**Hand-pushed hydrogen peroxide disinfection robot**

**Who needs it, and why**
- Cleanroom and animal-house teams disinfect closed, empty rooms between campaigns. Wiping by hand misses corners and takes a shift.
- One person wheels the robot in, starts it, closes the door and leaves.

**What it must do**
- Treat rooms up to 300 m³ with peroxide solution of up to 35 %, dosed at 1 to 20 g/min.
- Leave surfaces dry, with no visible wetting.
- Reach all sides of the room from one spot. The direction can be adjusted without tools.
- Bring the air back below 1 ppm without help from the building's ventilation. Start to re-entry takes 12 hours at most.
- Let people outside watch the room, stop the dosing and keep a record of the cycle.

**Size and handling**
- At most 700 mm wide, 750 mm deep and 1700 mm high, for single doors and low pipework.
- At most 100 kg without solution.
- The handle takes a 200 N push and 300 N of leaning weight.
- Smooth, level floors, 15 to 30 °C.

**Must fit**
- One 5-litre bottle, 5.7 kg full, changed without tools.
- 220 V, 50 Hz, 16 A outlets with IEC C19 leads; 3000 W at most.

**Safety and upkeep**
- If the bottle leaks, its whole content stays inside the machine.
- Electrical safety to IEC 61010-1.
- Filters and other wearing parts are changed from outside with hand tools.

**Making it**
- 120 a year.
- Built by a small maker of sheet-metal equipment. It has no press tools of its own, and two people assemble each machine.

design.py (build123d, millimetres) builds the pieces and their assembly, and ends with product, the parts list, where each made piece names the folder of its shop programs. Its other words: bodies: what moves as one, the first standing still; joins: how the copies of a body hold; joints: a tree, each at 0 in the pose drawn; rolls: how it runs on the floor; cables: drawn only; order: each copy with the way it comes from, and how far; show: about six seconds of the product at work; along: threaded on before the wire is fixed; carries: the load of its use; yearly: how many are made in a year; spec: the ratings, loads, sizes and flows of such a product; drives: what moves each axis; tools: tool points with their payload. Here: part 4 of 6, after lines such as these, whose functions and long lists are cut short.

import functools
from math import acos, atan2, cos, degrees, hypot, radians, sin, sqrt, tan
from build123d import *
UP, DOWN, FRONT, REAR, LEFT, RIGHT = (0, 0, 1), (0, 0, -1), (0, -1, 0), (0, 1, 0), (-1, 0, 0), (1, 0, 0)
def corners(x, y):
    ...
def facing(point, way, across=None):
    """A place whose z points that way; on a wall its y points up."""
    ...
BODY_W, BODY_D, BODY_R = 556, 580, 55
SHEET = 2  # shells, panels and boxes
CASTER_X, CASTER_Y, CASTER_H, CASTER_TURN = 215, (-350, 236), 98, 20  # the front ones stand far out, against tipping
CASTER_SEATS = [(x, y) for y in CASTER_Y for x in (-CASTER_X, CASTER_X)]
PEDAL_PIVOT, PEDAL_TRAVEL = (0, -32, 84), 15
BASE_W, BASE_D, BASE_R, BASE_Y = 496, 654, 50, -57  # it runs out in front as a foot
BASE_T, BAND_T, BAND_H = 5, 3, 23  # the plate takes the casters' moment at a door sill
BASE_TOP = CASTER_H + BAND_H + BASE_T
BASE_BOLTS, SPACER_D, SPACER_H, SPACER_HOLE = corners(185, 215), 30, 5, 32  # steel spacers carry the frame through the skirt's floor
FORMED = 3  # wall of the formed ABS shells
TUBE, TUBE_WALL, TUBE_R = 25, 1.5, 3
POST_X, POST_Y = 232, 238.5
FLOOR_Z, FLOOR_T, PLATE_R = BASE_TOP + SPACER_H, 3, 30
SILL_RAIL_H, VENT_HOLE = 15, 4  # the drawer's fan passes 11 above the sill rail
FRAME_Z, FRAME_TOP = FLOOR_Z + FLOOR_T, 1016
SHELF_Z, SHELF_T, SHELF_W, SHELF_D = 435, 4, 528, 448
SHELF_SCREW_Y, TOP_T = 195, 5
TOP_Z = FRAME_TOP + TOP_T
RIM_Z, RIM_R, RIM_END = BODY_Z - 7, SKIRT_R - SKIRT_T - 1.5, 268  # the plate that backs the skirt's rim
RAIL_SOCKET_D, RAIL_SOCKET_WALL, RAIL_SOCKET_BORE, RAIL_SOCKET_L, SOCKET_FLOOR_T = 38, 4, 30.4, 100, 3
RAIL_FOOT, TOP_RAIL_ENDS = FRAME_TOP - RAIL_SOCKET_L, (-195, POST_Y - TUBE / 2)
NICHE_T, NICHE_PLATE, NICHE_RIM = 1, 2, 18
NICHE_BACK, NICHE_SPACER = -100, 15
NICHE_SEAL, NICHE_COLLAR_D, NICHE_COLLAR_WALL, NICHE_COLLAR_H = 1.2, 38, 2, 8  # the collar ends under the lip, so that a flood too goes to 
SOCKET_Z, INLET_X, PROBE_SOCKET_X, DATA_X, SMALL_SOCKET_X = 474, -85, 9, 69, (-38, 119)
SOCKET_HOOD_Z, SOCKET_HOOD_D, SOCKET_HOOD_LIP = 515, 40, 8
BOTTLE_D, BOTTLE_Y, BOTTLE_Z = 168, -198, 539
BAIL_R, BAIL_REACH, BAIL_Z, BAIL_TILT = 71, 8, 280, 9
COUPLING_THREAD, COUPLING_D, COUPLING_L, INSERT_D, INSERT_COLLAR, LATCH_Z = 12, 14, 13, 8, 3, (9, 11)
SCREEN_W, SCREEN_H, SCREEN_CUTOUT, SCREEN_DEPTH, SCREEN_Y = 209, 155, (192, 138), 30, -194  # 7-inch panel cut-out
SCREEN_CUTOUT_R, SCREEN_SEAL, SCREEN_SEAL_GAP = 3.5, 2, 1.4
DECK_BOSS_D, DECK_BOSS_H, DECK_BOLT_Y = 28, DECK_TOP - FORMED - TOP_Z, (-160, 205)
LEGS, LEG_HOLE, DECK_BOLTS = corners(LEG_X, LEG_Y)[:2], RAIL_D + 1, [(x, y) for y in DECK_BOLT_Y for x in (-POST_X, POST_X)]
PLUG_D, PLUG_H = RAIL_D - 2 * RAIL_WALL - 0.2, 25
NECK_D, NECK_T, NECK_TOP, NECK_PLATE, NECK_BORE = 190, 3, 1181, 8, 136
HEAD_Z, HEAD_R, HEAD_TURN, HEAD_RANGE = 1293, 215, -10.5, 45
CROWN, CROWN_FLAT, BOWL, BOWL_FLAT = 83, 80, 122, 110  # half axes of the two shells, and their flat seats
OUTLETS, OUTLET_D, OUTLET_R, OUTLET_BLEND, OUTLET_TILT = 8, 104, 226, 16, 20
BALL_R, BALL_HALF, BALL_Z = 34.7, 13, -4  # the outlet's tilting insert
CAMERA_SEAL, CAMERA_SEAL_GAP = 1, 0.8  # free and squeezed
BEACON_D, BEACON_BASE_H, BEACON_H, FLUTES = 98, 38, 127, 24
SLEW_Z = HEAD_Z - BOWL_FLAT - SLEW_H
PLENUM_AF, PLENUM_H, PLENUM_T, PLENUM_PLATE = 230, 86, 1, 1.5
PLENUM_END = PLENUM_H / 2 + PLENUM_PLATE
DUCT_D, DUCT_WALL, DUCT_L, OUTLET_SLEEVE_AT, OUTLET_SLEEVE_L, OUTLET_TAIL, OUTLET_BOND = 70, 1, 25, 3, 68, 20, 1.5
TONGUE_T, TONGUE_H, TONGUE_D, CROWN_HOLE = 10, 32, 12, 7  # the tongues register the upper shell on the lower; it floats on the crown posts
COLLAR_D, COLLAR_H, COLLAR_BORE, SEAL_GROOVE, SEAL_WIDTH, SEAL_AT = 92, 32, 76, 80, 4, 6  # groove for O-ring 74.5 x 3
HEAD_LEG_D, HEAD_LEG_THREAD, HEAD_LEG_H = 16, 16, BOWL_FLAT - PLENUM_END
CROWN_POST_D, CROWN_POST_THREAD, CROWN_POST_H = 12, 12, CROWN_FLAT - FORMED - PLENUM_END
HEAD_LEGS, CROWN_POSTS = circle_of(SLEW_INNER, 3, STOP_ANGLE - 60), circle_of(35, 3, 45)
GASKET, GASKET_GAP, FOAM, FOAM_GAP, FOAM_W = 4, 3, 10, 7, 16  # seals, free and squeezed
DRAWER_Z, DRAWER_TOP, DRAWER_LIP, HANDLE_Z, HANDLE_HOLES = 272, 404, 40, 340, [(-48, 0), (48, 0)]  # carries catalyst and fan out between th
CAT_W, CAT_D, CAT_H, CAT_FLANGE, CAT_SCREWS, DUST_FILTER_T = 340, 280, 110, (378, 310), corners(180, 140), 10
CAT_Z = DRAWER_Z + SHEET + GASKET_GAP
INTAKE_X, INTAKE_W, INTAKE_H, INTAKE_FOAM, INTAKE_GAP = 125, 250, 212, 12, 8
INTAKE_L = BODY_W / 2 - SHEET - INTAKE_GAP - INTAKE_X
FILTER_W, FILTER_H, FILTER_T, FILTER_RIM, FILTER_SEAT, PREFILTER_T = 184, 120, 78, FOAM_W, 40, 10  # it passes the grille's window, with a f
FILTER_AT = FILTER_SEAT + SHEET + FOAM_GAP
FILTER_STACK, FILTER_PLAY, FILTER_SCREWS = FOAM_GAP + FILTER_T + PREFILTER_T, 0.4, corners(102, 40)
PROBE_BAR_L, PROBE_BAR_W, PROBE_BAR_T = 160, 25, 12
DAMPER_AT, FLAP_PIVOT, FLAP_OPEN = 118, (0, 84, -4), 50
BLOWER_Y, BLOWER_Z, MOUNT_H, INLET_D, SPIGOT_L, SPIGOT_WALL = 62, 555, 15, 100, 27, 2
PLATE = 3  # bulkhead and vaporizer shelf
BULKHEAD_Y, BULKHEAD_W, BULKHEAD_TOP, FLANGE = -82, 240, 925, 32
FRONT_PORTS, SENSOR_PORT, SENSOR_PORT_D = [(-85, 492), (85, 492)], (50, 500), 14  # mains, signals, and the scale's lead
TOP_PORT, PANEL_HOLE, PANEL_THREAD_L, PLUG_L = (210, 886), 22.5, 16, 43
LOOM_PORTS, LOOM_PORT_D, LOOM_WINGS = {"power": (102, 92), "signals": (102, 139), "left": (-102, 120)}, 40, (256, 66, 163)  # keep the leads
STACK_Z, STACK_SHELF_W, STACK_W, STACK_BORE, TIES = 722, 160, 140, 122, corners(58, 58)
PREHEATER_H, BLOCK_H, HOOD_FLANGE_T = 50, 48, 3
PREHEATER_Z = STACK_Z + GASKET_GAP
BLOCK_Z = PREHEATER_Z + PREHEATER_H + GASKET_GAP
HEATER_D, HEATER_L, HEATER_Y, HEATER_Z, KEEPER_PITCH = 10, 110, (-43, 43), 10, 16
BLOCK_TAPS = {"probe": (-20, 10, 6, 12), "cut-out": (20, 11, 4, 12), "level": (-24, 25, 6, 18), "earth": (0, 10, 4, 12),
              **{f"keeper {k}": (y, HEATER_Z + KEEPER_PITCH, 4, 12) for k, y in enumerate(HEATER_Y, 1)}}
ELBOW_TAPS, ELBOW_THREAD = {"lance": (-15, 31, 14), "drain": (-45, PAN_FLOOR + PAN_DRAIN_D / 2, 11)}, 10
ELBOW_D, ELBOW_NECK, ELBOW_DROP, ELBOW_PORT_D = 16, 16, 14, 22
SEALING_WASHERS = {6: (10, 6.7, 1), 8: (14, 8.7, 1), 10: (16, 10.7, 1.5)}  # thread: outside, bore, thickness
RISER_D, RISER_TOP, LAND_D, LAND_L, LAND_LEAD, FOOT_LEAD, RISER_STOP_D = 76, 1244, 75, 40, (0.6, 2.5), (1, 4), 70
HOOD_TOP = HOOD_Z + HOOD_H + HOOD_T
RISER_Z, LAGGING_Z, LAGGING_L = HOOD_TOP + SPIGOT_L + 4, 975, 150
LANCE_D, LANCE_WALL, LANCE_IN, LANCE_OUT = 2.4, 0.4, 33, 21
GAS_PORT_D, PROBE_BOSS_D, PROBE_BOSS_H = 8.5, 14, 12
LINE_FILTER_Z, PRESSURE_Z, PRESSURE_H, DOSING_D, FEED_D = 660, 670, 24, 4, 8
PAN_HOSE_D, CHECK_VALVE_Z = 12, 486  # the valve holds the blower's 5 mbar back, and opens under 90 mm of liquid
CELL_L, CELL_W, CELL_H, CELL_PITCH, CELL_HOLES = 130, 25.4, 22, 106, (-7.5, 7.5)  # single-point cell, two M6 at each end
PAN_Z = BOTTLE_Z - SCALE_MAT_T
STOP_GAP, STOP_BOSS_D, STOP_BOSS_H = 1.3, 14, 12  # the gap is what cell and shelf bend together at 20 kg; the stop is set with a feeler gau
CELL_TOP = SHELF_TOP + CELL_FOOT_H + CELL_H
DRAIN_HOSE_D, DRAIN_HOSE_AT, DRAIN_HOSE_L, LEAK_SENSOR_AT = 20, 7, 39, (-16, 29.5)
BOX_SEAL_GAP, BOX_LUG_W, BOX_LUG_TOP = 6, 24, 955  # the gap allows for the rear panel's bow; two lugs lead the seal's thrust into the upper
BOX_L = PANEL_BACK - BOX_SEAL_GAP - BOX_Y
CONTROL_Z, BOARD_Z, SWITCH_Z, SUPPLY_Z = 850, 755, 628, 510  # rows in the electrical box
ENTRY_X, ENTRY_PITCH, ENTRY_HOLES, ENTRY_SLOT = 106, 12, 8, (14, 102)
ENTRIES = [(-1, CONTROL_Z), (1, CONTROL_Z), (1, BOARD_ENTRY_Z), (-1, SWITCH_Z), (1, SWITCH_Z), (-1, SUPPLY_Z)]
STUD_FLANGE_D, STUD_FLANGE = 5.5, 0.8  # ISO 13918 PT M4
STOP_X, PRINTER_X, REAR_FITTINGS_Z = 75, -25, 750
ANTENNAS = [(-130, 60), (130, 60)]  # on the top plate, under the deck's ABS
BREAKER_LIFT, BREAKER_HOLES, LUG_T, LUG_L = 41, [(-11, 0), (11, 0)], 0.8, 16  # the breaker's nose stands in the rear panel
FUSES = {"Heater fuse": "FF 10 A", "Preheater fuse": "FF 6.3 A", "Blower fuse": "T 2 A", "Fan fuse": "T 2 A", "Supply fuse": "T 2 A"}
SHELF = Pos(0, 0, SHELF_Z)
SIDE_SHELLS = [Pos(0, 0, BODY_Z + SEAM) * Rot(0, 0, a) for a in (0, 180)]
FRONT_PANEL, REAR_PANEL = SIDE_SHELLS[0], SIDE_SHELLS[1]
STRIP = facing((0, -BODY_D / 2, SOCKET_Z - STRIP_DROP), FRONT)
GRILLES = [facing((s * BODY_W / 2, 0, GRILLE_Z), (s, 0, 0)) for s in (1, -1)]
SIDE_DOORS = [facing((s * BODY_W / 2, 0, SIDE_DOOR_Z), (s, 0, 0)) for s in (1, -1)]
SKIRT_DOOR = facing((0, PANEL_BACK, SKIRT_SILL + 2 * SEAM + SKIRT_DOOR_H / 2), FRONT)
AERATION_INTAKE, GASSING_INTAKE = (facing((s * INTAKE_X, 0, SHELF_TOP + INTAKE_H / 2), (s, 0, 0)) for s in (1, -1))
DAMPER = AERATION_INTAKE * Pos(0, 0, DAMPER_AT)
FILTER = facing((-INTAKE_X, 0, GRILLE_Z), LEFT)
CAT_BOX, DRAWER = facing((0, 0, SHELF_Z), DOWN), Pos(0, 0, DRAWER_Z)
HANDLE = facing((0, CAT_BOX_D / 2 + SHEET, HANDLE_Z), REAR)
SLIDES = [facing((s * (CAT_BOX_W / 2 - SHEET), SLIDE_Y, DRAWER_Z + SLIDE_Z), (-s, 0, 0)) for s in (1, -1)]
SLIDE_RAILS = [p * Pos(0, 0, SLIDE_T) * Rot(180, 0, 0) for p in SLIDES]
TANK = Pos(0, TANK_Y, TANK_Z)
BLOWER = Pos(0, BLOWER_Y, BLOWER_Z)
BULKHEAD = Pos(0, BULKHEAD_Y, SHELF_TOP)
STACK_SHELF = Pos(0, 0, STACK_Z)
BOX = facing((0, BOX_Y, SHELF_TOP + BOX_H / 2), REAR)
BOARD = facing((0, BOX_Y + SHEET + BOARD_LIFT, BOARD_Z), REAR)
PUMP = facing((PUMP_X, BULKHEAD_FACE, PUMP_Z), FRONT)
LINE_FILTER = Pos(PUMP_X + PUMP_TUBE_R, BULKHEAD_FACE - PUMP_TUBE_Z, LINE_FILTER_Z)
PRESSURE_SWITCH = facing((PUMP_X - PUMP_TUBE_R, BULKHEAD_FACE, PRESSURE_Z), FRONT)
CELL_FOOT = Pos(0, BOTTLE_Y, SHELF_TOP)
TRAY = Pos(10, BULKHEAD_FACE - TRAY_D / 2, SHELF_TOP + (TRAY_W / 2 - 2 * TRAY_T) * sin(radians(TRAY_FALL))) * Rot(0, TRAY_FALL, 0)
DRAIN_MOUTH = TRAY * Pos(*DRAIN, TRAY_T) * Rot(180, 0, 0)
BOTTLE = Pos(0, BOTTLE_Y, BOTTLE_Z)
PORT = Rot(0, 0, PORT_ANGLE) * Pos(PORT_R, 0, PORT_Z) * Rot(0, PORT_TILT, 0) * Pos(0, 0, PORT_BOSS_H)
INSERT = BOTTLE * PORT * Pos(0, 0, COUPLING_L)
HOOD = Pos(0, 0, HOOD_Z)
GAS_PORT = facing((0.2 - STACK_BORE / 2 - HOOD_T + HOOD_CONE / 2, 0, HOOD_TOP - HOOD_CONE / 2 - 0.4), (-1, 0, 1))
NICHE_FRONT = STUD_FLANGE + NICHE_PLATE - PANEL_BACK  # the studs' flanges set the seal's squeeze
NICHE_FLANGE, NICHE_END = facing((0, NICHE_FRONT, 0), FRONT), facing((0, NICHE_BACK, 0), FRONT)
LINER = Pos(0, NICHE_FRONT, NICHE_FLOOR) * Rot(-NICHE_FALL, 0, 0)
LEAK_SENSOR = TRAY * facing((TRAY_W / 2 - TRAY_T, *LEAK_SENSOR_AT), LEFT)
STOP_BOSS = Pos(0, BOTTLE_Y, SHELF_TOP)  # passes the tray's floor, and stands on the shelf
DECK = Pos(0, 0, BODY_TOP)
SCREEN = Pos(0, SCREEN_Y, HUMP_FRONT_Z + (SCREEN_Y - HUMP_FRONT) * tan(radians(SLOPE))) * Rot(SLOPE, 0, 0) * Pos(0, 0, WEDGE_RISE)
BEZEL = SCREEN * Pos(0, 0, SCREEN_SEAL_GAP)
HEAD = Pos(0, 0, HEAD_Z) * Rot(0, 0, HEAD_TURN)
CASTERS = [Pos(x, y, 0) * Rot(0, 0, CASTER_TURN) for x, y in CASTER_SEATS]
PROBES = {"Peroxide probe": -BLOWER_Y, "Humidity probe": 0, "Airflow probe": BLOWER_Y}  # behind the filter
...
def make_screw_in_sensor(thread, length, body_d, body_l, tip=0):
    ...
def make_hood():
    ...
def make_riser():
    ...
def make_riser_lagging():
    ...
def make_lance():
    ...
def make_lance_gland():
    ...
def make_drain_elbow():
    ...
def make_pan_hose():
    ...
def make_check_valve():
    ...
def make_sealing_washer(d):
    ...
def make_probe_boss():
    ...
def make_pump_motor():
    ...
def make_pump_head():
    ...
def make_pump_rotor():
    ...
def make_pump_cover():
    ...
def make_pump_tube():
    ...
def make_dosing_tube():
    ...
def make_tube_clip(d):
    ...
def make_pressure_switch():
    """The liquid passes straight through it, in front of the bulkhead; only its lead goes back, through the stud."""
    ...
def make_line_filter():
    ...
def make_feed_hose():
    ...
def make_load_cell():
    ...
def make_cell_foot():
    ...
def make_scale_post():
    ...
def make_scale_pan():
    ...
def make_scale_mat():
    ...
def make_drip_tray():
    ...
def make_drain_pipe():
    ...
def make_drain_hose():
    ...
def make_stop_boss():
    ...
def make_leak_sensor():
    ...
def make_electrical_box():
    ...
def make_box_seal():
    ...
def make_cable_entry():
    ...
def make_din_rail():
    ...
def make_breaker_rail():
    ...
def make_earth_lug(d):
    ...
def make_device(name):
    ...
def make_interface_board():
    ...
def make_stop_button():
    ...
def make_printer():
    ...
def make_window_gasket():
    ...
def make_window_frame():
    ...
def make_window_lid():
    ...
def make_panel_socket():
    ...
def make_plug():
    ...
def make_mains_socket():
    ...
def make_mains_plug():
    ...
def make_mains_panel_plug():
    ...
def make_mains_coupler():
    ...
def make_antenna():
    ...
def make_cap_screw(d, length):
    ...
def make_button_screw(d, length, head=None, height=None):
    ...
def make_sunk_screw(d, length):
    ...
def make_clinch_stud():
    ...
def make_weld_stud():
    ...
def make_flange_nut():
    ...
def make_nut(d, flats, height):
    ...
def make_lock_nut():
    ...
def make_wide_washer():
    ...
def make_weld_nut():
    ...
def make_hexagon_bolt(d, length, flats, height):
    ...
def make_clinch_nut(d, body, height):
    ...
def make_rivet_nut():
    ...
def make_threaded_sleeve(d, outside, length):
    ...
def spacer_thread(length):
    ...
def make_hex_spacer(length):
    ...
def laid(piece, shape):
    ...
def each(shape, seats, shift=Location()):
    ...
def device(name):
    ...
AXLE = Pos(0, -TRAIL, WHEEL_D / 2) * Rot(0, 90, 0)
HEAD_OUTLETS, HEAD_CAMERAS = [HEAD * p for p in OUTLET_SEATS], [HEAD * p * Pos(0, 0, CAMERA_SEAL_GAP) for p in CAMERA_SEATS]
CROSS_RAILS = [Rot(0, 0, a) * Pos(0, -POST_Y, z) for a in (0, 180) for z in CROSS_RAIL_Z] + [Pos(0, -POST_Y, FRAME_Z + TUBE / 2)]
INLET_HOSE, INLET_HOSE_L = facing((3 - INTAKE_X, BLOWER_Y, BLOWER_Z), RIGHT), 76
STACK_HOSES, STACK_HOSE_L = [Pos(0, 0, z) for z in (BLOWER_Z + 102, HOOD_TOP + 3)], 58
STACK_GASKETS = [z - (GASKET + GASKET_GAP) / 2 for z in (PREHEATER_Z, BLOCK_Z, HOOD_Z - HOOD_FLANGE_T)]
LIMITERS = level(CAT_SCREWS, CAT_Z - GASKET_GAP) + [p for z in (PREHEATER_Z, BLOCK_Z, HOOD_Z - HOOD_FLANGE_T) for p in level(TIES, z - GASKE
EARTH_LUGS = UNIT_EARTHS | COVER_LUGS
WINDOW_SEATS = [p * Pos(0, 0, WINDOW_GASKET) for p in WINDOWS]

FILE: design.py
COLLAR = HEAD * Pos(0, 0, -PLENUM_END - COLLAR_H)
OUTLET_SLEEVES = [p * Pos(0, 0, PLENUM_AF / 2 + OUTLET_SLEEVE_AT - OUTLET_R) for p in HEAD_OUTLETS]
TONGUES = [HEAD * Rot(0, 0, 360 * k / OUTLETS) * facing((0, TONGUE_T / 2, 0), FRONT) for k in range(OUTLETS)]
CLIP_AT = Pos(0, 0, 3.5)  # behind a barb's crest
TUBE_CLIPS = [LINE_FILTER * Rot(180, 0, 0), *(PRESSURE_SWITCH * p for p in PRESSURE_TAILS), LANCE_TAIL]

if __name__ == "__main__":
    assembly = Compound(children=[
        Pos(0, 0, BASE_TOP - BASE_T) * make_base_plate(),  # Base plate-1
        Pos(0, BASE_Y, CASTER_H) * make_base_band(),  # Base band-1
        *each(make_foot_cap(), level(CASTER_SEATS[:2], BASE_TOP)),  # Foot cap
        *each(make_caster_boss(), CASTERS, Pos(0, 0, CASTER_H)),  # Caster boss
        *each(make_caster_stem(), CASTERS),  # Caster stem
        *each(make_caster_fork(), CASTERS),  # Caster fork
        *each(make_caster_wheel(), CASTERS, AXLE),  # Caster wheel
        *each(make_caster_pedal(), CASTERS[:2], Pos(PEDAL_PIVOT)),  # Caster pedal
        Pos(0, 0, BASE_TOP) * make_skirt(),  # Skirt-1
        Pos(0, 0, FLOOR_Z) * make_floor_plate(),  # Floor plate-1
        *each(make_shell_spacer(), level(BASE_BOLTS, BASE_TOP)),  # Shell spacer
        SKIRT_DOOR * make_skirt_door(),  # Skirt door-1
        *each(make_post(), level(corners(POST_X, POST_Y), (FRAME_Z + FRAME_TOP) / 2)),  # Post
        *each(make_shelf_rail(), level([(-POST_X, 0), (POST_X, 0)], SHELF_Z - TUBE / 2)),  # Shelf rail
        *each(make_top_rail(), level([(-POST_X, 0), (POST_X, 0)], FRAME_TOP - TUBE / 2)),  # Top rail
        *each(make_crush_sleeve(), level(DECK_BOLTS, FRAME_TOP - TUBE)),  # Crush sleeve
        *each(make_rail_socket(), level(LEGS, RAIL_FOOT)),  # Rail socket
        *each(make_socket_floor(), level(LEGS, RAIL_FOOT - SOCKET_FLOOR_T)),  # Socket floor
        *each(make_cross_rail(), CROSS_RAILS),  # Cross rail
        Pos(0, POST_Y, FRAME_Z + SILL_RAIL_H / 2) * make_sill_rail(),  # Sill rail-1
        make_tank_rack(),  # Tank rack-1
        TANK * make_catch_tank(),  # Catch tank-1
        Pos(0, 0, RIM_Z) * make_rim_plate(),  # Rim plate-1
        CAT_BOX * make_catalyst_box(),  # Catalyst box-1
        DRAWER * make_drawer(),  # Drawer-1
        *each(make_drawer_slide(), SLIDES),  # Drawer slide
        *each(make_slide_rail(), SLIDE_RAILS),  # Slide rail
        HANDLE * make_drawer_handle(),  # Drawer handle-1
        DRAWER * make_fan_stator(),  # Fan stator-1
        DRAWER * make_fan_impeller(),  # Fan impeller-1
        Pos(0, 0, CAT_Z - (GASKET + GASKET_GAP) / 2) * make_catalyst_gasket(),  # Catalyst gasket-1
        *each(make_limiter(), LIMITERS),  # Gasket limiter
        Pos(0, 0, CAT_Z) * make_catalyst(),  # Catalyst-1
        Pos(0, 0, CAT_Z + CAT_H - DUST_FILTER_T) * make_dust_filter(),  # Dust filter-1
        SHELF * make_shelf(),  # Shelf-1
        FAN_SOCKET * make_mains_socket(),  # Mains socket-1
        FAN_SOCKET * make_mains_plug(),  # Mains plug-1
        FRONT_MAINS * make_mains_panel_plug(),  # Mains panel plug-1
        FRONT_MAINS * make_mains_coupler(),  # Mains coupler-1
        *each(make_panel_socket(), (FRONT_SIGNALS, TOP_SOCKET)),  # Signal socket
        *each(make_plug(), (FRONT_SIGNALS, TOP_SOCKET)),  # Signal plug
        AERATION_INTAKE * make_aeration_intake(),  # Aeration intake-1
        DAMPER * make_damper_frame(),  # Damper frame-1
        DAMPER * Pos(FLAP_PIVOT) * make_damper_flap(),  # Damper flap-1
        GASSING_INTAKE * make_gassing_intake(),  # Gassing intake-1
        facing((-INTAKE_X, BLOWER_Y, BLOWER_Z), RIGHT) * make_inlet_spigot(),  # Inlet spigot-1
        GASSING_INTAKE * Pos(0, 0, FILTER_SEAT) * make_filter_seat(),  # Filter seat-1
        FILTER * Pos(0, 0, FILTER_SEAT + SHEET) * make_filter_guide(),  # Filter guide-1
        FILTER * Pos(0, 0, FILTER_SEAT + SHEET) * make_filter_seal(),  # Filter seal-1
        FILTER * Pos(0, 0, FILTER_AT) * make_fine_filter(),  # Fine filter-1
        FILTER * Pos(0, 0, FILTER_AT + FILTER_T) * make_prefilter(),  # Prefilter-1
        FILTER * Pos(0, 0, FILTER_SEAT + SHEET + FILTER_STACK) * make_filter_clamp(),  # Filter clamp-1
        PROBE_BAR * make_probe_bar(),  # Probe bar-1
        PROBE_SEATS["Peroxide probe"] * make_probe(),  # Peroxide probe-1
        PROBE_SEATS["Humidity probe"] * make_probe(),  # Humidity probe-1
        PROBE_SEATS["Airflow probe"] * make_probe(),  # Airflow probe-1
        *each(make_intake_seal(), (AERATION_INTAKE, GASSING_INTAKE), Pos(0, 0, INTAKE_L + INTAKE_GAP - INTAKE_FOAM)),  # Intake seal
        BLOWER * make_blower_casing(),  # Blower casing-1
        BLOWER * facing((0, 0, 0), RIGHT) * make_blower_wheel(),  # Blower wheel-1
        INLET_HOSE * make_sleeve(INLET_D, INLET_HOSE_L),  # Inlet sleeve-1
        *each(make_band_clamp(INLET_D + 8), [INLET_HOSE * Pos(0, 0, z) for z in (12, INLET_HOSE_L - 12)], Rot(0, 0, 90)),  # Inlet clamp
        *each(make_sleeve(RISER_D, STACK_HOSE_L), STACK_HOSES),  # Stack sleeve
        *each(make_band_clamp(RISER_D + 8), [p * Pos(0, 0, z) for p in STACK_HOSES for z in (12, STACK_HOSE_L - 12)]),  # Stack clamp
        BULKHEAD * make_bulkhead(),  # Bulkhead-1
        *each(make_grommet(LOOM_PORT_D, PLATE), level(LOOM_PORTS.values(), STACK_Z - PLATE)),  # Large grommet
        *each(make_grommet(SENSOR_PORT_D, PLATE), wall([SENSOR_PORT], BULKHEAD_Y, FRONT)),  # Small grommet
        *each(make_grommet(ELBOW_PORT_D, PLATE), wall(ELBOW_PORTS, BULKHEAD_Y, FRONT)),  # Elbow grommet
        STACK_SHELF * make_stack_shelf(),  # Vaporizer shelf-1
        Pos(0, 0, STACK_Z - PLATE - SPIGOT_L) * make_stack_spigot(),  # Stack spigot-1
        *each(make_stack_gasket(), [Pos(0, 0, z) for z in STACK_GASKETS]),  # Stack gasket
        Pos(0, 0, PREHEATER_Z) * make_preheater(),  # Preheater-1
        Pos(0, 0, BLOCK_Z) * make_vaporizer_block(),  # Vaporizer block-1
        *each(make_cartridge_heater(), [on_block(y, HEATER_Z) for y in HEATER_Y]),  # Cartridge heater
        *each(make_heater_keeper(), [on_block(y, HEATER_Z) for y in HEATER_Y]),  # Heater keeper
        on_block(*BLOCK_TAPS["probe"]) * make_screw_in_sensor(6, 10, 11, 14),  # Block probe-1
        on_block(*BLOCK_TAPS["level"]) * make_sealing_washer(6),  # Sealing washer M6-1
        LEVEL_PROBE * make_screw_in_sensor(6, 11, 12, 14, 12),  # Level probe-1
        on_block(*BLOCK_TAPS["cut-out"]) * make_screw_in_sensor(4, 7, 19, 14),  # Thermal cutout-1
        HOOD * Pos(0, 0, -HOOD_FLANGE_T) * make_hood_flange(),  # Hood flange-1
        HOOD * make_hood(),  # Hood-1
        Pos(0, 0, HOOD_TOP) * make_hood_spigot(),  # Hood spigot-1
        Pos(0, 0, RISER_Z) * make_riser(),  # Riser-1
        Pos(0, 0, LAGGING_Z) * make_riser_lagging(),  # Riser lagging-1
        *each(make_sealing_washer(ELBOW_THREAD), ELBOW_SEATS.values()),  # Sealing washer M10
        PAN_DRAIN * make_drain_elbow(),  # Drain elbow-1
        DRAIN_TAIL * Pos(0, 0, 1) * make_pan_hose(),  # Pan hose-1
        CHECK_VALVE * make_check_valve(),  # Check valve-1
        *each(make_tube_clip(PAN_HOSE_D), (DRAIN_TAIL, CHECK_VALVE), CLIP_AT),  # Pan hose clip
        LANCE * make_lance_gland(),  # Lance gland-1
        LANCE * Pos(0, 0, -LANCE_IN) * make_lance(),  # Lance-1
        GAS_PORT * Pos(0, 0, PROBE_BOSS_H) * Rot(180, 0, 0) * make_probe_boss(),  # Probe boss-1
        GAS_PORT * Pos(0, 0, PROBE_BOSS_H) * make_sealing_washer(8),  # Sealing washer M8-1
        GAS_PROBE * make_screw_in_sensor(8, 11, 16, 18, 30),  # Gas probe-1
        PUMP * make_pump_motor(),  # Pump motor-1
        PUMP * make_pump_head(),  # Pump head-1
        PUMP * make_pump_rotor(),  # Pump rotor-1
        PUMP * Pos(0, 0, 22) * make_pump_cover(),  # Pump cover-1
        make_pump_tube(),  # Pump tube-1
        PRESSURE_SWITCH * make_pressure_switch(),  # Pressure switch-1
        LANCE_TAIL * Pos(0, 0, 1) * make_dosing_tube(),  # Dosing tube-1
        *each(make_tube_clip(DOSING_D), TUBE_CLIPS, CLIP_AT),  # Tube clip
        LINE_FILTER * make_line_filter(),  # Line filter-1
        make_feed_hose(),  # Feed hose-1
        *each(make_tube_clip(FEED_D), (INSERT * Pos(0, 0, INSERT_COLLAR), LINE_FILTER * Pos(0, 0, 40)), CLIP_AT),  # Feed hose clip
        INSERT * make_coupling_insert(),  # Coupling insert-1
        CELL_FOOT * make_cell_foot(),  # Cell foot-1
        Pos(0, BOTTLE_Y, CELL_TOP - CELL_H) * make_load_cell(),  # Load cell-1
        Pos(0, BOTTLE_Y, CELL_TOP) * make_scale_post(),  # Scale post-1
        Pos(0, BOTTLE_Y, PAN_Z) * make_scale_pan(),  # Scale pan-1
        Pos(0, BOTTLE_Y, PAN_Z) * make_scale_mat(),  # Scale mat-1
        TRAY * make_drip_tray(),  # Drip tray-1
        DRAIN_MOUTH * make_drain_pipe(),  # Drain pipe-1
        DRAIN_MOUTH * Pos(0, 0, DRAIN_HOSE_AT) * make_drain_hose(),  # Drain hose-1
        STOP_BOSS * make_stop_boss(),  # Stop boss-1
        LEAK_SENSOR * make_leak_sensor(),  # Leak sensor-1
        BOTTLE * make_bottle(),  # Bottle-1
        BOTTLE * Pos(0, 0, 286) * make_bottle_cap(),  # Bottle cap-1
        BOTTLE * Pos(0, 0, BAIL_Z) * Rot(BAIL_TILT, 0, 0) * make_bottle_bail(),  # Bottle bail-1
        BOTTLE * make_dip_tube(),  # Dip tube-1
        BOTTLE * PORT * make_bottle_coupling(),  # Bottle coupling-1
        BOX * make_electrical_box(),  # Electrical box-1
        BOX * Pos(0, 0, BOX_L + BOX_SEAL_GAP - FOAM) * make_box_seal(),  # Box seal-1
        *each(make_cable_entry(), [on_rail(s * ENTRY_X, z) for s, z in ENTRIES]),  # Cable entry
        *each(make_din_rail(), [on_rail(0, z) for z in (CONTROL_Z, SWITCH_Z, SUPPLY_Z)]),  # DIN rail
        device("Controller"),  # Controller-1
        device("Analogue module"),  # Analogue module-1
        device("Radio router"),  # Radio router-1
        device("Level relay"),  # Level relay-1
        device("Contactor"),  # Contactor-1
        device("Heater relay"),  # Heater relay-1
        device("Preheater relay"),  # Preheater relay-1
        device("Blower relay"),  # Blower relay-1
        device("Fan relay"),  # Fan relay-1
        device("Heater fuse"),  # Heater fuse-1
        device("Preheater fuse"),  # Preheater fuse-1
        device("Blower fuse"),  # Blower fuse-1
        device("Fan fuse"),  # Fan fuse-1
        device("Supply fuse"),  # Supply fuse-1
        BREAKER * make_breaker_rail(),  # Breaker rail-1
        BREAKER * make_device("Breaker"),  # Breaker-1
        device("Mains filter"),  # Mains filter-1
        device("Power supply"),  # Power supply-1
        device("Earth terminal"),  # Earth terminal-1
        device("Stop terminal"),  # Stop terminal-1
        *each(make_earth_lug(5), FRAME_EARTHS),  # Earth lug M5
        *each(make_earth_lug(4), EARTH_LUGS.values()),  # Earth lug M4
        BOARD * make_interface_board(),  # Interface board-1
        *each(make_side_shell(), SIDE_SHELLS),  # Side shell
        *each(make_side_door(), SIDE_DOORS),  # Side door
        *each(make_grille(), GRILLES),  # Grille
        FRONT_PANEL * make_front_panel(),  # Front panel-1
        NICHE_FLANGE * make_niche_flange(),  # Niche flange-1
        NICHE_FLANGE * Pos(0, 0, NICHE_PLATE + (STUD_FLANGE - NICHE_SEAL) / 2) * make_niche_seal(),  # Niche seal-1
        LINER * make_niche_liner(),  # Niche liner-1
        NICHE_END * make_niche_back(),  # Niche back-1
        LINER * Pos(0, BOTTLE_Y - NICHE_FRONT, 0) * make_niche_collar(),  # Niche collar-1
        STRIP * make_socket_gasket(),  # Socket gasket-1
        Pos(0, -BODY_D / 2, SOCKET_HOOD_Z) * make_socket_hood(),  # Socket hood-1
        on_front(INLET_X) * make_mains_inlet(),  # Mains inlet-1
        on_front(SMALL_SOCKET_X[0]) * make_small_socket(),  # Remote stop socket-1
        on_front(SMALL_SOCKET_X[0]) * make_loop_plug(),  # Loop plug-1
        on_front(SMALL_SOCKET_X[1]) * make_small_socket(),  # Network socket-1
        on_front(PROBE_SOCKET_X) * make_probe_socket(),  # Probe socket-1
        on_front(DATA_X) * make_data_socket(),  # Data socket-1
        REAR_PANEL * make_rear_panel(),  # Rear panel-1
        on_rear(STOP_X) * make_stop_button(),  # Stop button-1
        on_rear(STOP_X) * Pos(0, 0, -SHEET - 6) * make_nut(22, 28, 6),  # Stop button nut-1
        on_rear(PRINTER_X) * make_printer(),  # Printer-1
        *each(make_window_gasket(), WINDOWS),  # Window gasket
        *each(make_window_frame(), WINDOW_SEATS),  # Window frame
        *each(make_window_lid(), WINDOW_SEATS),  # Window lid
        Pos(0, 0, FRAME_TOP) * make_top_plate(),  # Top plate-1
        *each(make_antenna(), level(ANTENNAS, TOP_Z)),  # Antenna
        *each(make_deck_boss(), level(DECK_BOLTS, TOP_Z)),  # Deck boss
        DECK * make_deck(),  # Deck-1
        SCREEN * Pos(0, 0, SCREEN_SEAL_GAP - SCREEN_SEAL) * make_screen_seal(),  # Screen seal-1
        BEZEL * make_screen(),  # Screen-1
        BEZEL * Pos(0, 0, 4) * make_screen_frame(),  # Screen frame-1
        BEZEL * Pos(0, 0, 4) * make_screen_glass(),  # Screen glass-1
        *each(make_screen_clamp(), [BEZEL * Pos(x, y, -SCREEN_DEPTH) * Rot(0, 0, 180 * (x < 0)) for x, y in CLAMP_SCREWS]),  # Screen clamp
        Pos(0, 0, RAIL_FOOT) * make_push_rail(),  # Push rail-1
        *each(make_rail_plug(), level(LEGS, RAIL_FOOT + PLUG_H, DOWN)),  # Rail plug
        Pos(0, 0, TOP_Z) * make_neck(),  # Neck-1
        Pos(0, 0, TOP_Z) * make_neck_foot(),  # Neck foot-1
        Pos(0, 0, SLEW_Z - NECK_PLATE) * make_neck_cap(),  # Neck cap-1
        Pos(0, 0, SLEW_Z) * make_slewing_outer(),  # Slewing outer ring-1
        HEAD * Pos(0, 0, SLEW_Z - HEAD_Z) * make_slewing_inner(),  # Slewing inner ring-1
        HEAD * Pos(0, 0, -PLENUM_END) * make_plenum_floor(),  # Plenum floor-1
        *each(make_plenum_wall(), [HEAD * Rot(0, 0, a) for a in (0, 180)]),  # Plenum wall
        HEAD * Pos(0, 0, PLENUM_H / 2) * make_plenum_lid(),  # Plenum lid-1
        *each(make_outlet_duct(), HEAD_OUTLETS, Pos(0, 0, PLENUM_AF / 2 - OUTLET_R)),  # Outlet duct
        *each(make_sleeve(DUCT_D, OUTLET_SLEEVE_L), OUTLET_SLEEVES),  # Outlet sleeve
        *each(make_band_clamp(DUCT_D + 8), [p * Pos(0, 0, z) for z in (12, OUTLET_SLEEVE_L - 9) for p in OUTLET_SLEEVES]),  # Outlet clamp
        COLLAR * make_plenum_collar(),  # Plenum collar-1
        COLLAR * Pos(0, 0, SEAL_AT + SEAL_WIDTH / 2) * make_head_seal(),  # Head seal-1

        *each(make_head_leg(), on(HEAD, HEAD_LEGS, -BOWL_FLAT)),  # Head leg
        *each(make_crown_post(), on(HEAD, CROWN_POSTS, CROWN_FLAT - FORMED), Rot(180, 0, 0)),  # Crown post
        HEAD * make_lower_head_shell(),  # Lower head shell-1
        HEAD * make_upper_head_shell(),  # Upper head shell-1
        *each(make_seam_tongue(), TONGUES),  # Seam tongue
        *each(make_outlet_housing(), HEAD_OUTLETS),  # Outlet housing
        *each(make_outlet_ring(), HEAD_OUTLETS, Pos(0, 0, 11)),  # Outlet ring
        *each(make_outlet_insert(), HEAD_OUTLETS, Pos(0, 0, BALL_Z)),  # Outlet insert
        *each(make_outlet_tab(), HEAD_OUTLETS, Pos(0, 0, BALL_Z + BALL_HALF)),  # Outlet tab
        *each(make_camera_seal(), HEAD_CAMERAS, Pos(0, 0, -(CAMERA_SEAL + CAMERA_SEAL_GAP) / 2)),  # Camera seal
        *each(make_camera(), HEAD_CAMERAS),  # Camera
        *each(make_camera_lens(), HEAD_CAMERAS, Pos(0, 0, 13)),  # Camera lens
        HEAD * Pos(0, 0, CROWN_FLAT) * make_beacon_base(),  # Beacon base-1
        HEAD * Pos(0, 0, CROWN_FLAT + BEACON_BASE_H) * make_beacon_lens(),  # Beacon lens-1
        *laid("Rubber mount", make_rubber_mount()),  # Rubber mount
        *laid("Cap screw M5x16", make_cap_screw(5, 16)),  # Cap screw M5x16
        *laid("Cap screw M5x30", make_cap_screw(5, 30)),  # Cap screw M5x30
        *laid("Cap screw M5x35", make_cap_screw(5, 35)),  # Cap screw M5x35
        *laid("Cap screw M6x12", make_cap_screw(6, 12)),  # Cap screw M6x12
        *laid("Cap screw M6x120", make_cap_screw(6, 120)),  # Cap screw M6x120
        *laid("Cap screw M8x20", make_cap_screw(8, 20)),  # Cap screw M8x20
        *laid("Cap screw M8x25", make_cap_screw(8, 25)),  # Cap screw M8x25
        *laid("Cap screw M8x40", make_cap_screw(8, 40)),  # Cap screw M8x40
        *laid("Hexagon bolt M5x16", make_hexagon_bolt(5, 16, 8, 3.5)),  # Hexagon bolt M5x16
        *laid("Button screw M4x8", make_button_screw(4, 8)),  # Button screw M4x8
        *laid("Button screw M4x10", make_button_screw(4, 10)),  # Button screw M4x10
        *laid("Button screw M4x16", make_button_screw(4, 16)),  # Button screw M4x16
        *laid("Button screw M5x8", make_button_screw(5, 8)),  # Button screw M5x8
        *laid("Button screw M5x10", make_button_screw(5, 10)),  # Button screw M5x10
        *laid("Button screw M5x12", make_button_screw(5, 12)),  # Button screw M5x12
        *laid("Button screw M5x16", make_button_screw(5, 16)),  # Button screw M5x16
        *laid("Button screw M5x20", make_button_screw(5, 20)),  # Button screw M5x20
        *laid("Black screw M3x8", make_button_screw(3, 8)),  # Black screw M3x8
        *laid("Black screw M3x10", make_button_screw(3, 10)),  # Black screw M3x10
        *laid("Black screw M5x10", make_button_screw(5, 10)),  # Black screw M5x10
        *laid("Pan screw M3x6", make_button_screw(3, 6, 5.6, 2.4)),  # Pan screw M3x6
        *laid("Pan screw M3x8", make_button_screw(3, 8, 5.6, 2.4)),  # Pan screw M3x8
        *laid("Sunk screw M6x35", make_sunk_screw(6, 35)),  # Sunk screw M6x35
        *laid("Sunk screw M6x70", make_sunk_screw(6, 70)),  # Sunk screw M6x70
        *laid("Jack post", make_jack_post()),  # Jack post
        *laid("Weld stud M4x8", make_weld_stud()),  # Weld stud M4x8
        *laid("Clinch stud M4x10", make_clinch_stud()),  # Clinch stud M4x10
        *laid("Hex spacer M5x8", make_hex_spacer(INTAKE_GAP)),  # Hex spacer M5x8
        *laid("Hex spacer M5x15", make_hex_spacer(NICHE_SPACER)),  # Hex spacer M5x15
        *laid("Hex spacer M5x35", make_hex_spacer(35)),  # Hex spacer M5x35
        *laid("Hex spacer M5x40", make_hex_spacer(40)),  # Hex spacer M5x40
        *laid("Hex spacer M5x95", make_hex_spacer(95)),  # Hex spacer M5x95
        *laid("Nut M3", make_nut(3, 5.5, 2.4)),  # Nut M3
        *laid("Nut M5", make_nut(5, 8, 4.7)),  # Nut M5
        *laid("Lock nut M5", make_lock_nut()),  # Lock nut M5
        *laid("Wide washer M5", make_wide_washer()),  # Wide washer M5
        *laid("Flange nut M4", make_flange_nut()),  # Flange nut M4
        *laid("Thin nut M8", make_nut(8, 13, 4)),  # Thin nut M8
        *laid("Thin nut M12", make_nut(12, 18, 6)),  # Thin nut M12
        *laid("Socket nut", make_nut(22, 28, 6)),  # Socket nut
        *laid("Weld nut M8", make_weld_nut()),  # Weld nut M8
        *laid("Rivet nut M5", make_rivet_nut()),  # Rivet nut M5
        *laid("Clinch nut M4", make_clinch_nut(4, 7.9, 2)),  # Clinch nut M4
        *laid("Clinch nut M5", make_clinch_nut(5, 8.7, 2)),  # Clinch nut M5
        *laid("Clinch nut M6", make_clinch_nut(6, 11, 4)),  # Clinch nut M6
        *laid("Standoff M3x10", make_threaded_sleeve(3, CLINCH[3], 10)),  # Standoff M3x10
    ])


# ---------------------------------------------------------------- pieces

STEEL, WET_STEEL, SHEET_ALU, BAR_ALU = "stainless steel 304", "stainless steel 316", "aluminium 5052-H32", "aluminium 6061-T6"
GREY, GLOSS_GREY, YELLOW, BLACK, BRIGHT = "#9da1a3 paint", "#adb1ad paint", "#cbc43e paint", "#18181a plastic", "stainless steel"


def thread(male, d, start, end, pitch=None):
    start, end = ([0, 0, p] if isinstance(p, (int, float)) else list(p) for p in (start, end))
    return {"male": male, "d": d, "pitch": pitch or PITCH[d], "from": start, "to": end}


def tapped(group, d, place, start, end):
    """The threads that a group's screws run in, start to end under their heads, in the piece at place."""
    return [thread(False, d, *((place.inverse() * p * Pos(0, 0, -z)).position for z in (start, end))) for p in FIXINGS[group][1]]


def made(material, finish, *names, **more):
    return {name: {"folder": name.lower().replace(" ", "_"), "material": material, "finish": finish, **more} for name in names}


def bought(what, finish, material, grams=None, **more):
    return {"bought": what, "finish": finish, "material": material, **({"grams": grams} if grams else {}), **more}


CASTER = "swivel castor 75 mm, stainless, M12 x 25 stem, 60 kg"
FAN = "backward-curved centrifugal fan 225 mm with external-rotor EC motor, 230 V 170 W, 2500 rpm"
BLOWER_UNIT = "centrifugal blower 140 mm with EC motor, 230 V 170 W, 2800 rpm"
PUMP_UNIT = "peristaltic pump with NEMA 17 stepper motor, 24 V 1 A, 0.3 ml a turn"
DAMPER_UNIT, FILTER_UNIT, SLEWING_RING = "back-draught damper 200 x 120", "fine air filter cassette F7 with prefilter", "plain slewing ring bearing 100 x 170"
VENT, CAMERA_UNIT, SCREEN_UNIT = "round ball air vent 100 mm", "miniature video camera 24 V 1 W", "7-inch touchscreen panel 24 V 7 W"
BOTTLE_UNIT = "ported wide-mouth bottle 5 litres with cap and bail"
WINDOW_UNIT = "hinged inspection window 106 x 70 with latch and gasket, IP65"
SOCKET_THREADS, PLUG_THREAD = [thread(True, 22, 0, -PANEL_THREAD_L, 1), thread(True, 20, 3, 15, 1)], [thread(False, 20, 3, 15.5, 1)]
PROBE_THREAD = [thread(True, 12, 0, -20, 1)]
ELBOW_THREADS = [thread(True, ELBOW_THREAD, 0, -9, 1)]
SLIDE_UNIT = "of a stainless telescopic ball slide 45 x 350, 35 kg a pair, with out-stop and release lever"
STANDARDS = {"Cap screw": "ISO4762", "Button screw": "ISO7380", "Black screw": "ISO7380", "Pan screw": "ISO7045", "Sunk screw": "ISO10642",
             "Hexagon bolt": "ISO4017", "Nut": "ISO4032", "Lock nut": "ISO7040", "Clinch nut": "CLINCH", "Clinch stud": "STUD", "Standoff": "STANDOFF"}

pieces = {
    **made(STEEL, BRIGHT, "Base plate", "Base band", "Shell spacer", "Floor plate", "Post", "Shelf rail", "Top rail", "Crush sleeve", "Cross rail", "Sill rail", "Rim plate", "Rail socket", "Socket floor"),
    **made(STEEL, BRIGHT, "Screen clamp", "Heater keeper", "Filter clamp", "Tank rack"),
    **made(STEEL, "#77797b stainless steel", "Niche liner", "Niche flange", "Niche back", "Niche collar"),
    **made(STEEL, "chrome", "Push rail"),
    **made(STEEL, BRIGHT, "Caster boss", threads=[thread(False, 12, 0, BAND_H)]),
    **made(STEEL, BRIGHT, "Rail plug", threads=[thread(False, 8, 0, PLUG_H)]),
    **made(WET_STEEL, BRIGHT, "Hood flange", "Hood", "Hood spigot", "Riser", "Lance", "Drip tray", "Drain pipe", "Plenum floor", "Plenum wall", "Plenum lid", "Outlet duct", "Plenum collar"),
    **made(WET_STEEL, BRIGHT, "Probe boss", threads=[thread(False, 8, 0, PROBE_BOSS_H)]),
    **made(WET_STEEL, BRIGHT, "Stop boss", threads=[thread(False, 5, 0, STOP_BOSS_H)]),
    **made(WET_STEEL, BRIGHT, "Head leg", threads=[thread(False, 5, 0, HEAD_LEG_THREAD)]),
    **made(WET_STEEL, BRIGHT, "Crown post", threads=[thread(False, 4, 0, CROWN_POST_THREAD)]),
    **made(SHEET_ALU, "aluminium", "Shelf", "Top plate", "Catalyst box", "Drawer", "Aeration intake", "Gassing intake", "Filter seat", "Filter guide", "Bulkhead", "Vaporizer shelf", "Electrical box", "Neck foot", "Neck cap"),
    **made(SHEET_ALU, "aluminium", "Vaporizer block"),  # low in copper, since copper breaks the peroxide down
    **made(BAR_ALU, "aluminium", "Inlet spigot", "Stack spigot", "Cell foot", "Scale post", "Scale pan"),
    **made(BAR_ALU, "aluminium", "Deck boss", threads=[thread(False, 8, 0, DECK_BOSS_H)]),
    **made(BAR_ALU, "aluminium", "Probe bar", threads=[thread(False, 12, (0, y, PROBE_BAR_T), (0, y, 0), 1) for y in PROBES.values()]),
    **made(SHEET_ALU, GREY, "Side shell", "Side door", "Rear panel"),
    **made(SHEET_ALU, BLACK.replace("plastic", "paint"), "Skirt door"),
    **made(SHEET_ALU, GLOSS_GREY, "Neck"),
    **made(SHEET_ALU, YELLOW, "Front panel", "Socket hood"),
    **made("rubber EPDM", "black rubber", "Socket gasket"),  # 1 mm sheet with an adhesive back
    **made("ABS V0", BLACK, "Grille", "Seam tongue"),
    **made("PP V0", BLACK, "Skirt"),
    **made("HDPE", BLACK, "Catch tank"),
    **made("ABS V0", GLOSS_GREY, "Deck", "Upper head shell", "Lower head shell"),
    **made("silicone", "#b5452f rubber", "Catalyst gasket", "Stack gasket"),  # closed-cell silicone sponge
    **made("silicone", "grey rubber", "Scale mat"),
    **made("rubber EPDM", "black rubber", "Camera seal"),
    **made("foam", "dark grey foam", "Intake seal", "Box seal", "Filter seal", "Screen seal", "Niche seal"),  # closed-cell EPDM with an adhesive back
    **made("FR4", "green", "Interface board"),
    "Foot cap": bought("push-in cap for a 14 mm hole", BLACK, "PP"),
    "Caster stem": bought(CASTER, BRIGHT, STEEL, threads=[thread(True, 12, CASTER_H, CASTER_H + 25)]),
    "Caster fork": bought(CASTER, BRIGHT, STEEL),
    "Caster wheel": bought(CASTER, "#85888c plastic", "TPU", 130),
    "Caster pedal": bought(CASTER, BRIGHT, STEEL),
    "Fan stator": bought(FAN, "#2c2c2e plastic", "PA6-GF30", 1500, threads=tapped("fan", 5, DRAWER, SHEET, SHEET + 11)),
    "Fan impeller": bought(FAN, "#3a3a3c plastic", "PA6-GF30", 800),
    "Catalyst": bought("manganese oxide honeycomb catalyst cartridge 340 x 280 x 110, with a dust fleece at its outlet", "#3d342e paint", "ceramic", 4500),
    "Dust filter": bought("panel air filter G4, 333 x 273 x 10", "#5b84b8 plastic", "PP", 90),
    "Drawer handle": bought("bow handle, 96 between centres, M4", BLACK, "PA6-GF30", threads=[thread(False, 4, (x, y, 0), (x, y, 12)) for x, y in HANDLE_HOLES]),
    "Drawer slide": bought(f"cabinet member {SLIDE_UNIT}", BRIGHT, STEEL, 290),
    "Slide rail": bought(f"drawer member {SLIDE_UNIT}", BRIGHT, STEEL),
    "Damper frame": bought(DAMPER_UNIT, "light grey plastic", "PP", threads=tapped("damper", 5, DAMPER, SHEET, 14)),
    "Damper flap": bought(DAMPER_UNIT, "white plastic", "PP"),
    "Fine filter": bought(FILTER_UNIT, "white plastic", "PP", 330),
    "Prefilter": bought(FILTER_UNIT, "#5b84b8 plastic", "PP", 35),
    "Peroxide probe": bought("hydrogen peroxide vapour sensor 24 V, 4-20 mA", BRIGHT, WET_STEEL, 90, threads=PROBE_THREAD),
    "Humidity probe": bought("humidity sensor 24 V, 4-20 mA", BRIGHT, WET_STEEL, 70, threads=PROBE_THREAD),
    "Airflow probe": bought("air velocity sensor 24 V, 4-20 mA", BRIGHT, WET_STEEL, 70, threads=PROBE_THREAD),
    "Blower casing": bought(BLOWER_UNIT, "aluminium", "aluminium A380", 2500, threads=tapped("blower earth", 4, BLOWER, LUG_T, 11)),
    "Blower wheel": bought(BLOWER_UNIT, "zinc steel", "galvanised steel DX51D", 750),
    "Rubber mount": bought("rubber mount 20 x 15, M5 male and female", "black rubber", "rubber EPDM", 14, threads=[thread(True, 5, 0, -8), thread(False, 5, MOUNT_H, MOUNT_H - 7)]),
    "Inlet sleeve": bought("silicone hose 100 x 4", "#3563a8 rubber", "silicone"),
    "Stack sleeve": bought("silicone hose 76 x 4", "#3563a8 rubber", "silicone"),
    "Inlet clamp": bought("worm-drive hose clamp 90-110", BRIGHT, STEEL),
    "Stack clamp": bought("worm-drive hose clamp 70-90", BRIGHT, STEEL),
    "Outlet sleeve": bought("silicone hose 70 x 4", "#3563a8 rubber", "silicone"),
    "Outlet clamp": bought("worm-drive hose clamp 60-80", BRIGHT, STEEL),
    "Elbow grommet": bought("silicone grommet 22", "#b5452f rubber", "silicone"),
    "Small grommet": bought("cable grommet 14", "black rubber", "rubber EPDM"),
    "Large grommet": bought("cable grommet 40", "black rubber", "rubber EPDM"),
    "Gasket limiter": bought("steatite washer 12 x 6.4 x 3", "#e4dfd0 plastic", "ceramic"),
    "Cable entry": bought("membrane cable entry grommet, 8 ways", "grey rubber", "TPE"),
    "Preheater": bought("finned air heater 220 V 1000 W with thermostat and thermal fuse", BRIGHT, STEEL, 1100, threads=tapped("preheater earth", 4, Pos(0, 0, PREHEATER_Z), LUG_T, 11)),
    "Cartridge heater": bought("cartridge heater 10 x 110, 220 V 675 W", BRIGHT, STEEL, 50),
    "Block probe": bought("screw-in Pt100 temperature sensor M6", BRIGHT, STEEL, threads=[thread(True, 6, 0, -10)]),
    "Level probe": bought("screw-in conductive level sensor M6, PTFE-insulated", BRIGHT, WET_STEEL, threads=[thread(True, 6, 0, -11)]),
    "Lance gland": bought("PTFE swivel elbow M10 x 1, long neck, with ferrule for 2.4 mm tube and barb for 2 mm tube", "white plastic", "PTFE", threads=ELBOW_THREADS),
    "Drain elbow": bought("PTFE swivel elbow M10 x 1, long neck, with barb for 8 mm hose", "white plastic", "PTFE", threads=ELBOW_THREADS),
    **{f"Sealing washer M{d}": bought(f"bonded sealing washer M{d}, stainless with FKM lip, 200 C", BRIGHT, WET_STEEL) for d in SEALING_WASHERS},
    "Pan hose": bought("silicone hose 12 x 8", "#eeeeea rubber", "silicone", tube=PAN_HOSE_D),
    "Pan hose clip": bought("one-ear hose clip 12", BRIGHT, STEEL),
    "Check valve": bought("duckbill check valve with barb for 8 mm hose, FKM bill, opens at 10 mbar", "white plastic", "PTFE"),
    "Thermal cutout": bought("manual-reset thermal cut-out 180 C, M4 stud", "white plastic", "ceramic", 10, threads=[thread(True, 4, 0, -7)]),
    "Gas probe": bought("screw-in Pt100 temperature sensor M8", BRIGHT, WET_STEEL, threads=[thread(True, 8, 0, -11)]),
    "Riser lagging": bought("silicone foam pipe insulation 76 x 12", "#c9c6bd foam", "silicone", 110),
    "Pump motor": bought(PUMP_UNIT, "blackened steel", "electrical steel M400-50A", 230),
    "Pump head": bought(PUMP_UNIT, BLACK, "PA6-GF30"),
    "Pump rotor": bought(PUMP_UNIT, "#e8e2c8 plastic", "acetal (POM)", 70),
    "Pump cover": bought(PUMP_UNIT, "clear", "PC"),
    "Pump tube": bought("silicone pump tube 4 x 2", "#eeeeea rubber", "silicone", tube=DOSING_D),
    "Dosing tube": bought("silicone tube 4 x 2", "#eeeeea rubber", "silicone", tube=DOSING_D),
    "Pressure switch": bought("in-line pressure switch 24 V 3 A, opens at 1 bar, FKM diaphragm, barbs for 2 mm tube, M8 x 1 stud", "white plastic", "PP", 25, threads=[thread(True, 8, 0, -9, 1)]),
    "Tube clip": bought("one-ear hose clip 4", BRIGHT, STEEL),
    "Feed hose": bought("silicone hose 8 x 5", "#eeeeea rubber", "silicone", tube=FEED_D),
    "Feed hose clip": bought("one-ear hose clip 8", BRIGHT, STEEL),
    "Dip tube": bought("dip tube 8 x 5 with strainer", "#eeeeea rubber", "silicone", tube=FEED_D),
    "Bottle coupling": bought("valved and vented quick coupling body M12 x 1 with thumb latch, FKM seals", "white plastic", "PP", threads=[thread(True, COUPLING_THREAD, 0, -7, 1)]),
    "Coupling insert": bought("valved quick coupling insert with barb for 5 mm hose, FKM seals", "white plastic", "PP"),
    "Drain hose": bought("silicone hose 20 x 16", "#eeeeea rubber", "silicone", tube=DRAIN_HOSE_D),
    "Leak sensor": bought("conductive leak sensor 24 V", "white plastic", "PP", 15),
    "Line filter": bought("in-line liquid filter 20 x 40 with barbs", "white plastic", "PP"),
    "Load cell": bought("single-point load cell 20 kg", "aluminium", BAR_ALU, threads=[thread(False, 6, (x, y, CELL_H), (x, y, 0)) for x in (-CELL_PITCH, 0) for y in CELL_HOLES]),
    "Bottle": bought(BOTTLE_UNIT, "#e9e9e4 plastic", "HDPE", threads=[thread(False, COUPLING_THREAD, PORT.position, (PORT * Pos(0, 0, -6)).position, 1)]),
    "Bottle cap": bought(BOTTLE_UNIT, BLACK, "PP"),
    "Bottle bail": bought(BOTTLE_UNIT, "#e9e9e4 plastic", "HDPE"),
    "DIN rail": bought("DIN rail 35 x 7.5", "zinc steel", "galvanised steel DX51D"),
    "Breaker rail": bought("DIN rail 35 x 7.5", "zinc steel", "galvanised steel DX51D"),
    **{f"Earth lug M{d}": bought(f"serrated earth ring terminal M{d}, tinned", "zinc steel", "copper") for d in (4, 5)},
    "Controller": bought("programmable controller 24 V 8 W, transistor outputs, Ethernet and RS-485", "#4a5058 plastic", "PC-ABS V0", 380),
    "Analogue module": bought("analogue input board for the controller, in its rail case, 24 V 2 W, 12 channels", "#4a5058 plastic", "PC-ABS V0", 190),
    "Radio router": bought("wireless router and video controller 24 V 6 W", "#2b3b55 plastic", "PC-ABS V0", 260),
    "Contactor": bought("contactor 2-pole 25 A, coil 24 V DC with freewheel diode", "light grey plastic", "PA6 V0", 230),
    "Heater relay": bought("solid-state relay 230 V 20 A with heat sink", "dark grey plastic", "PA6 V0", 260),
    "Preheater relay": bought("solid-state relay 230 V 20 A with heat sink", "dark grey plastic", "PA6 V0", 260),
    **dict.fromkeys(("Blower relay", "Fan relay"), bought("relay module 230 V 6 A, coil 24 V", "#3f7a55 plastic", "PA6 V0", 60)),
    "Level relay": bought("conductive level relay 24 V 2 W, 2 channels, contact 5 A that opens when wet", "#3f7a55 plastic", "PA6 V0", 110),
    "Breaker": bought("circuit breaker with overload, short-circuit and residual-current trip (RCBO), 2-pole, C 16 A, 30 mA, 6 kA", "white plastic", "PA6 V0", 240),
    **{name: bought(f"fuse terminal 250 V with ceramic fuse 5 x 20, {rating}", BLACK, "PA6 V0", 20) for name, rating in FUSES.items()},
    "Mains filter": bought("mains line filter 250 V 16 A", "light grey plastic", "PA6 V0", 280),
    "Power supply": bought("power supply 230 V to 24 V 100 W", "dark grey plastic", "PC-ABS V0", 320),
    "Earth terminal": bought("earth terminal block, 12 ways", "#7fae3a plastic", "PA6 V0", 60),
    "Stop terminal": bought("four-level terminal block, 16 ways", "light grey plastic", "PA6 V0", 60),
    "Mains inlet": bought("mains inlet IEC C20 16 A", BLACK, "PA6 V0"),
    "Remote stop socket": bought("flanged panel socket, 2 poles", BLACK, "PA6 V0"),
    "Loop plug": bought("shorting plug, 2 poles", BLACK, "PA6 V0"),
    "Mains socket": bought("circular panel socket M22, female, 2 poles and earth, 250 V 16 A", BLACK, "PA6 V0", threads=SOCKET_THREADS),
    "Mains plug": bought("keyed circular cable plug, male, 2 poles and earth, 250 V 16 A", BLACK, "PA6 V0", threads=PLUG_THREAD),
    "Mains panel plug": bought("circular panel plug M22, male, 2 poles and earth, 250 V 16 A", BLACK, "PA6 V0", threads=SOCKET_THREADS),
    "Mains coupler": bought("keyed circular cable socket, female and finger-safe, 2 poles and earth, 250 V 16 A", BLACK, "PA6 V0", threads=PLUG_THREAD),
    "Signal socket": bought("circular panel socket M22, 26 poles", "dark grey plastic", "PA6 V0", threads=SOCKET_THREADS),
    "Signal plug": bought("keyed circular plug, 26 poles", "dark grey plastic", "PA6 V0", threads=PLUG_THREAD),
    "Antenna": bought("puck antenna 2.4 and 5 GHz, M12 stud", BLACK, "ABS", 40, threads=[thread(True, 12, 0, -16, 1)]),
    "Network socket": bought("flanged panel socket, Ethernet", BLACK, "PA6 V0"),
    "Probe socket": bought("flanged circular socket, 7 poles, with cap", "#c9cbce aluminium", BAR_ALU),
    "Data socket": bought("D-sub socket DE-9", "#d9d9d2 zinc steel", "steel DC01", 9),
    "Stop button": bought("latching emergency stop button 22 mm, 2 NC", "#c0281e plastic", "PA6 V0", threads=[thread(True, 22, 0, -16, 1)]),
    **dict.fromkeys(("Stop button nut", "Socket nut"), bought("panel nut M22 x 1", BLACK, "PA6 V0", threads=[thread(False, 22, 0, 6, 1)])),
    "Window gasket": bought(WINDOW_UNIT, "black rubber", "rubber EPDM"),
    "Window frame": bought(WINDOW_UNIT, "dark grey plastic", "PC V0"),
    "Window lid": bought(WINDOW_UNIT, "clear", "PC V0"),
    "Printer": bought("thermal panel printer 58 mm, 24 V 15 W", "#2c2c2e plastic", "ABS V0", 180),
    "Screen": bought(SCREEN_UNIT, "#2f3234 plastic", "PC-ABS V0", 720, threads=[thread(False, 4, (x, y, -SCREEN_DEPTH), (x, y, 9 - SCREEN_DEPTH)) for x, y in CLAMP_SCREWS]),
    "Screen frame": bought(SCREEN_UNIT, "#d4d6d4 plastic", "PC"),
    "Screen glass": bought(SCREEN_UNIT, "#484d4e plastic", "glass"),
    "Slewing outer ring": bought(SLEWING_RING, "dark grey anodised aluminium", BAR_ALU),
    "Slewing inner ring": bought(SLEWING_RING, "aluminium", BAR_ALU),
    "Head seal": bought("ORING 74.5x3", "black rubber", "rubber FKM"),
    "Outlet housing": bought(VENT, "#202022 plastic", "PPS-GF40", 70),
    "Outlet ring": bought(VENT, "#ececea plastic", "PPS-GF40"),
    "Outlet insert": bought(VENT, "#101012 plastic", "PPS-GF40"),
    "Outlet tab": bought(VENT, "#ececea plastic", "PPS-GF40"),
    "Camera": bought(CAMERA_UNIT, BLACK, "PC", 30, threads=[thread(True, 12, 0, -22, 1)]),
    "Camera lens": bought(CAMERA_UNIT, "#70757a plastic", "glass"),
    "Beacon base": bought("LED beacon lamp 24 V 3 W", "#e6e6df plastic", "ABS V0", 160),
    "Beacon lens": bought("green snap-on beacon lens 100 mm", "#0f9a5c plastic", "PC"),
    **{piece: {"bought": f"{STANDARDS[kind]} {size}", "material": STEEL, "finish": "blackened steel" if kind == "Black screw" else BRIGHT}
       for piece, _ in FIXINGS.values() for kind, _, size in [piece.rpartition(" ")] if kind in STANDARDS},
    "Thin nut M8": bought("ISO4035 M8x1", BRIGHT, STEEL),
    "Thin nut M12": bought("ISO4035 M12x1", BRIGHT, STEEL),
    "Jack post": bought("D-sub jack post, M3 stud", "zinc steel", "brass", threads=[thread(True, 3, 0, -8)]),
    "Weld nut M8": bought("weld nut DIN 929 M8", BRIGHT, STEEL, threads=[thread(False, 8, 0, 6.5)]),
    "Weld stud M4x8": bought("weld stud ISO 13918 PT M4 x 8", "aluminium", SHEET_ALU, threads=[thread(True, 4, STUD_FLANGE, 8)]),
    "Flange nut M4": bought("serrated flange nut DIN 6923 M4", BRIGHT, STEEL, threads=[thread(False, 4, 0, 4.65)]),
    "Rivet nut M5": bought("countersunk rivet nut M5", BRIGHT, STEEL, threads=[thread(False, 5, 3, RIVET_NUT_L)], set=True),
    "Wide washer M5": bought("wide washer ISO 7093 M5", BRIGHT, STEEL),
    **{f"Hex spacer M5x{n}": bought(f"hexagon spacer M5 x {n}, {SPACER_FLATS} across flats, male and female", BRIGHT, STEEL, threads=[thread(True, 5, 0, -10), thread(False, 5, n, n - spacer_thread(n))]) for n in SPACER_LENGTHS},
}
pieces["Neck foot"]["threads"] = tapped("neck", 5, Pos(0, 0, TOP_Z), TOP_T, TOP_T + NECK_PLATE)
pieces["Neck cap"]["threads"] = tapped("slewing ring", 5, Pos(0, 0, SLEW_Z - NECK_PLATE), 8, 8 + NECK_PLATE)
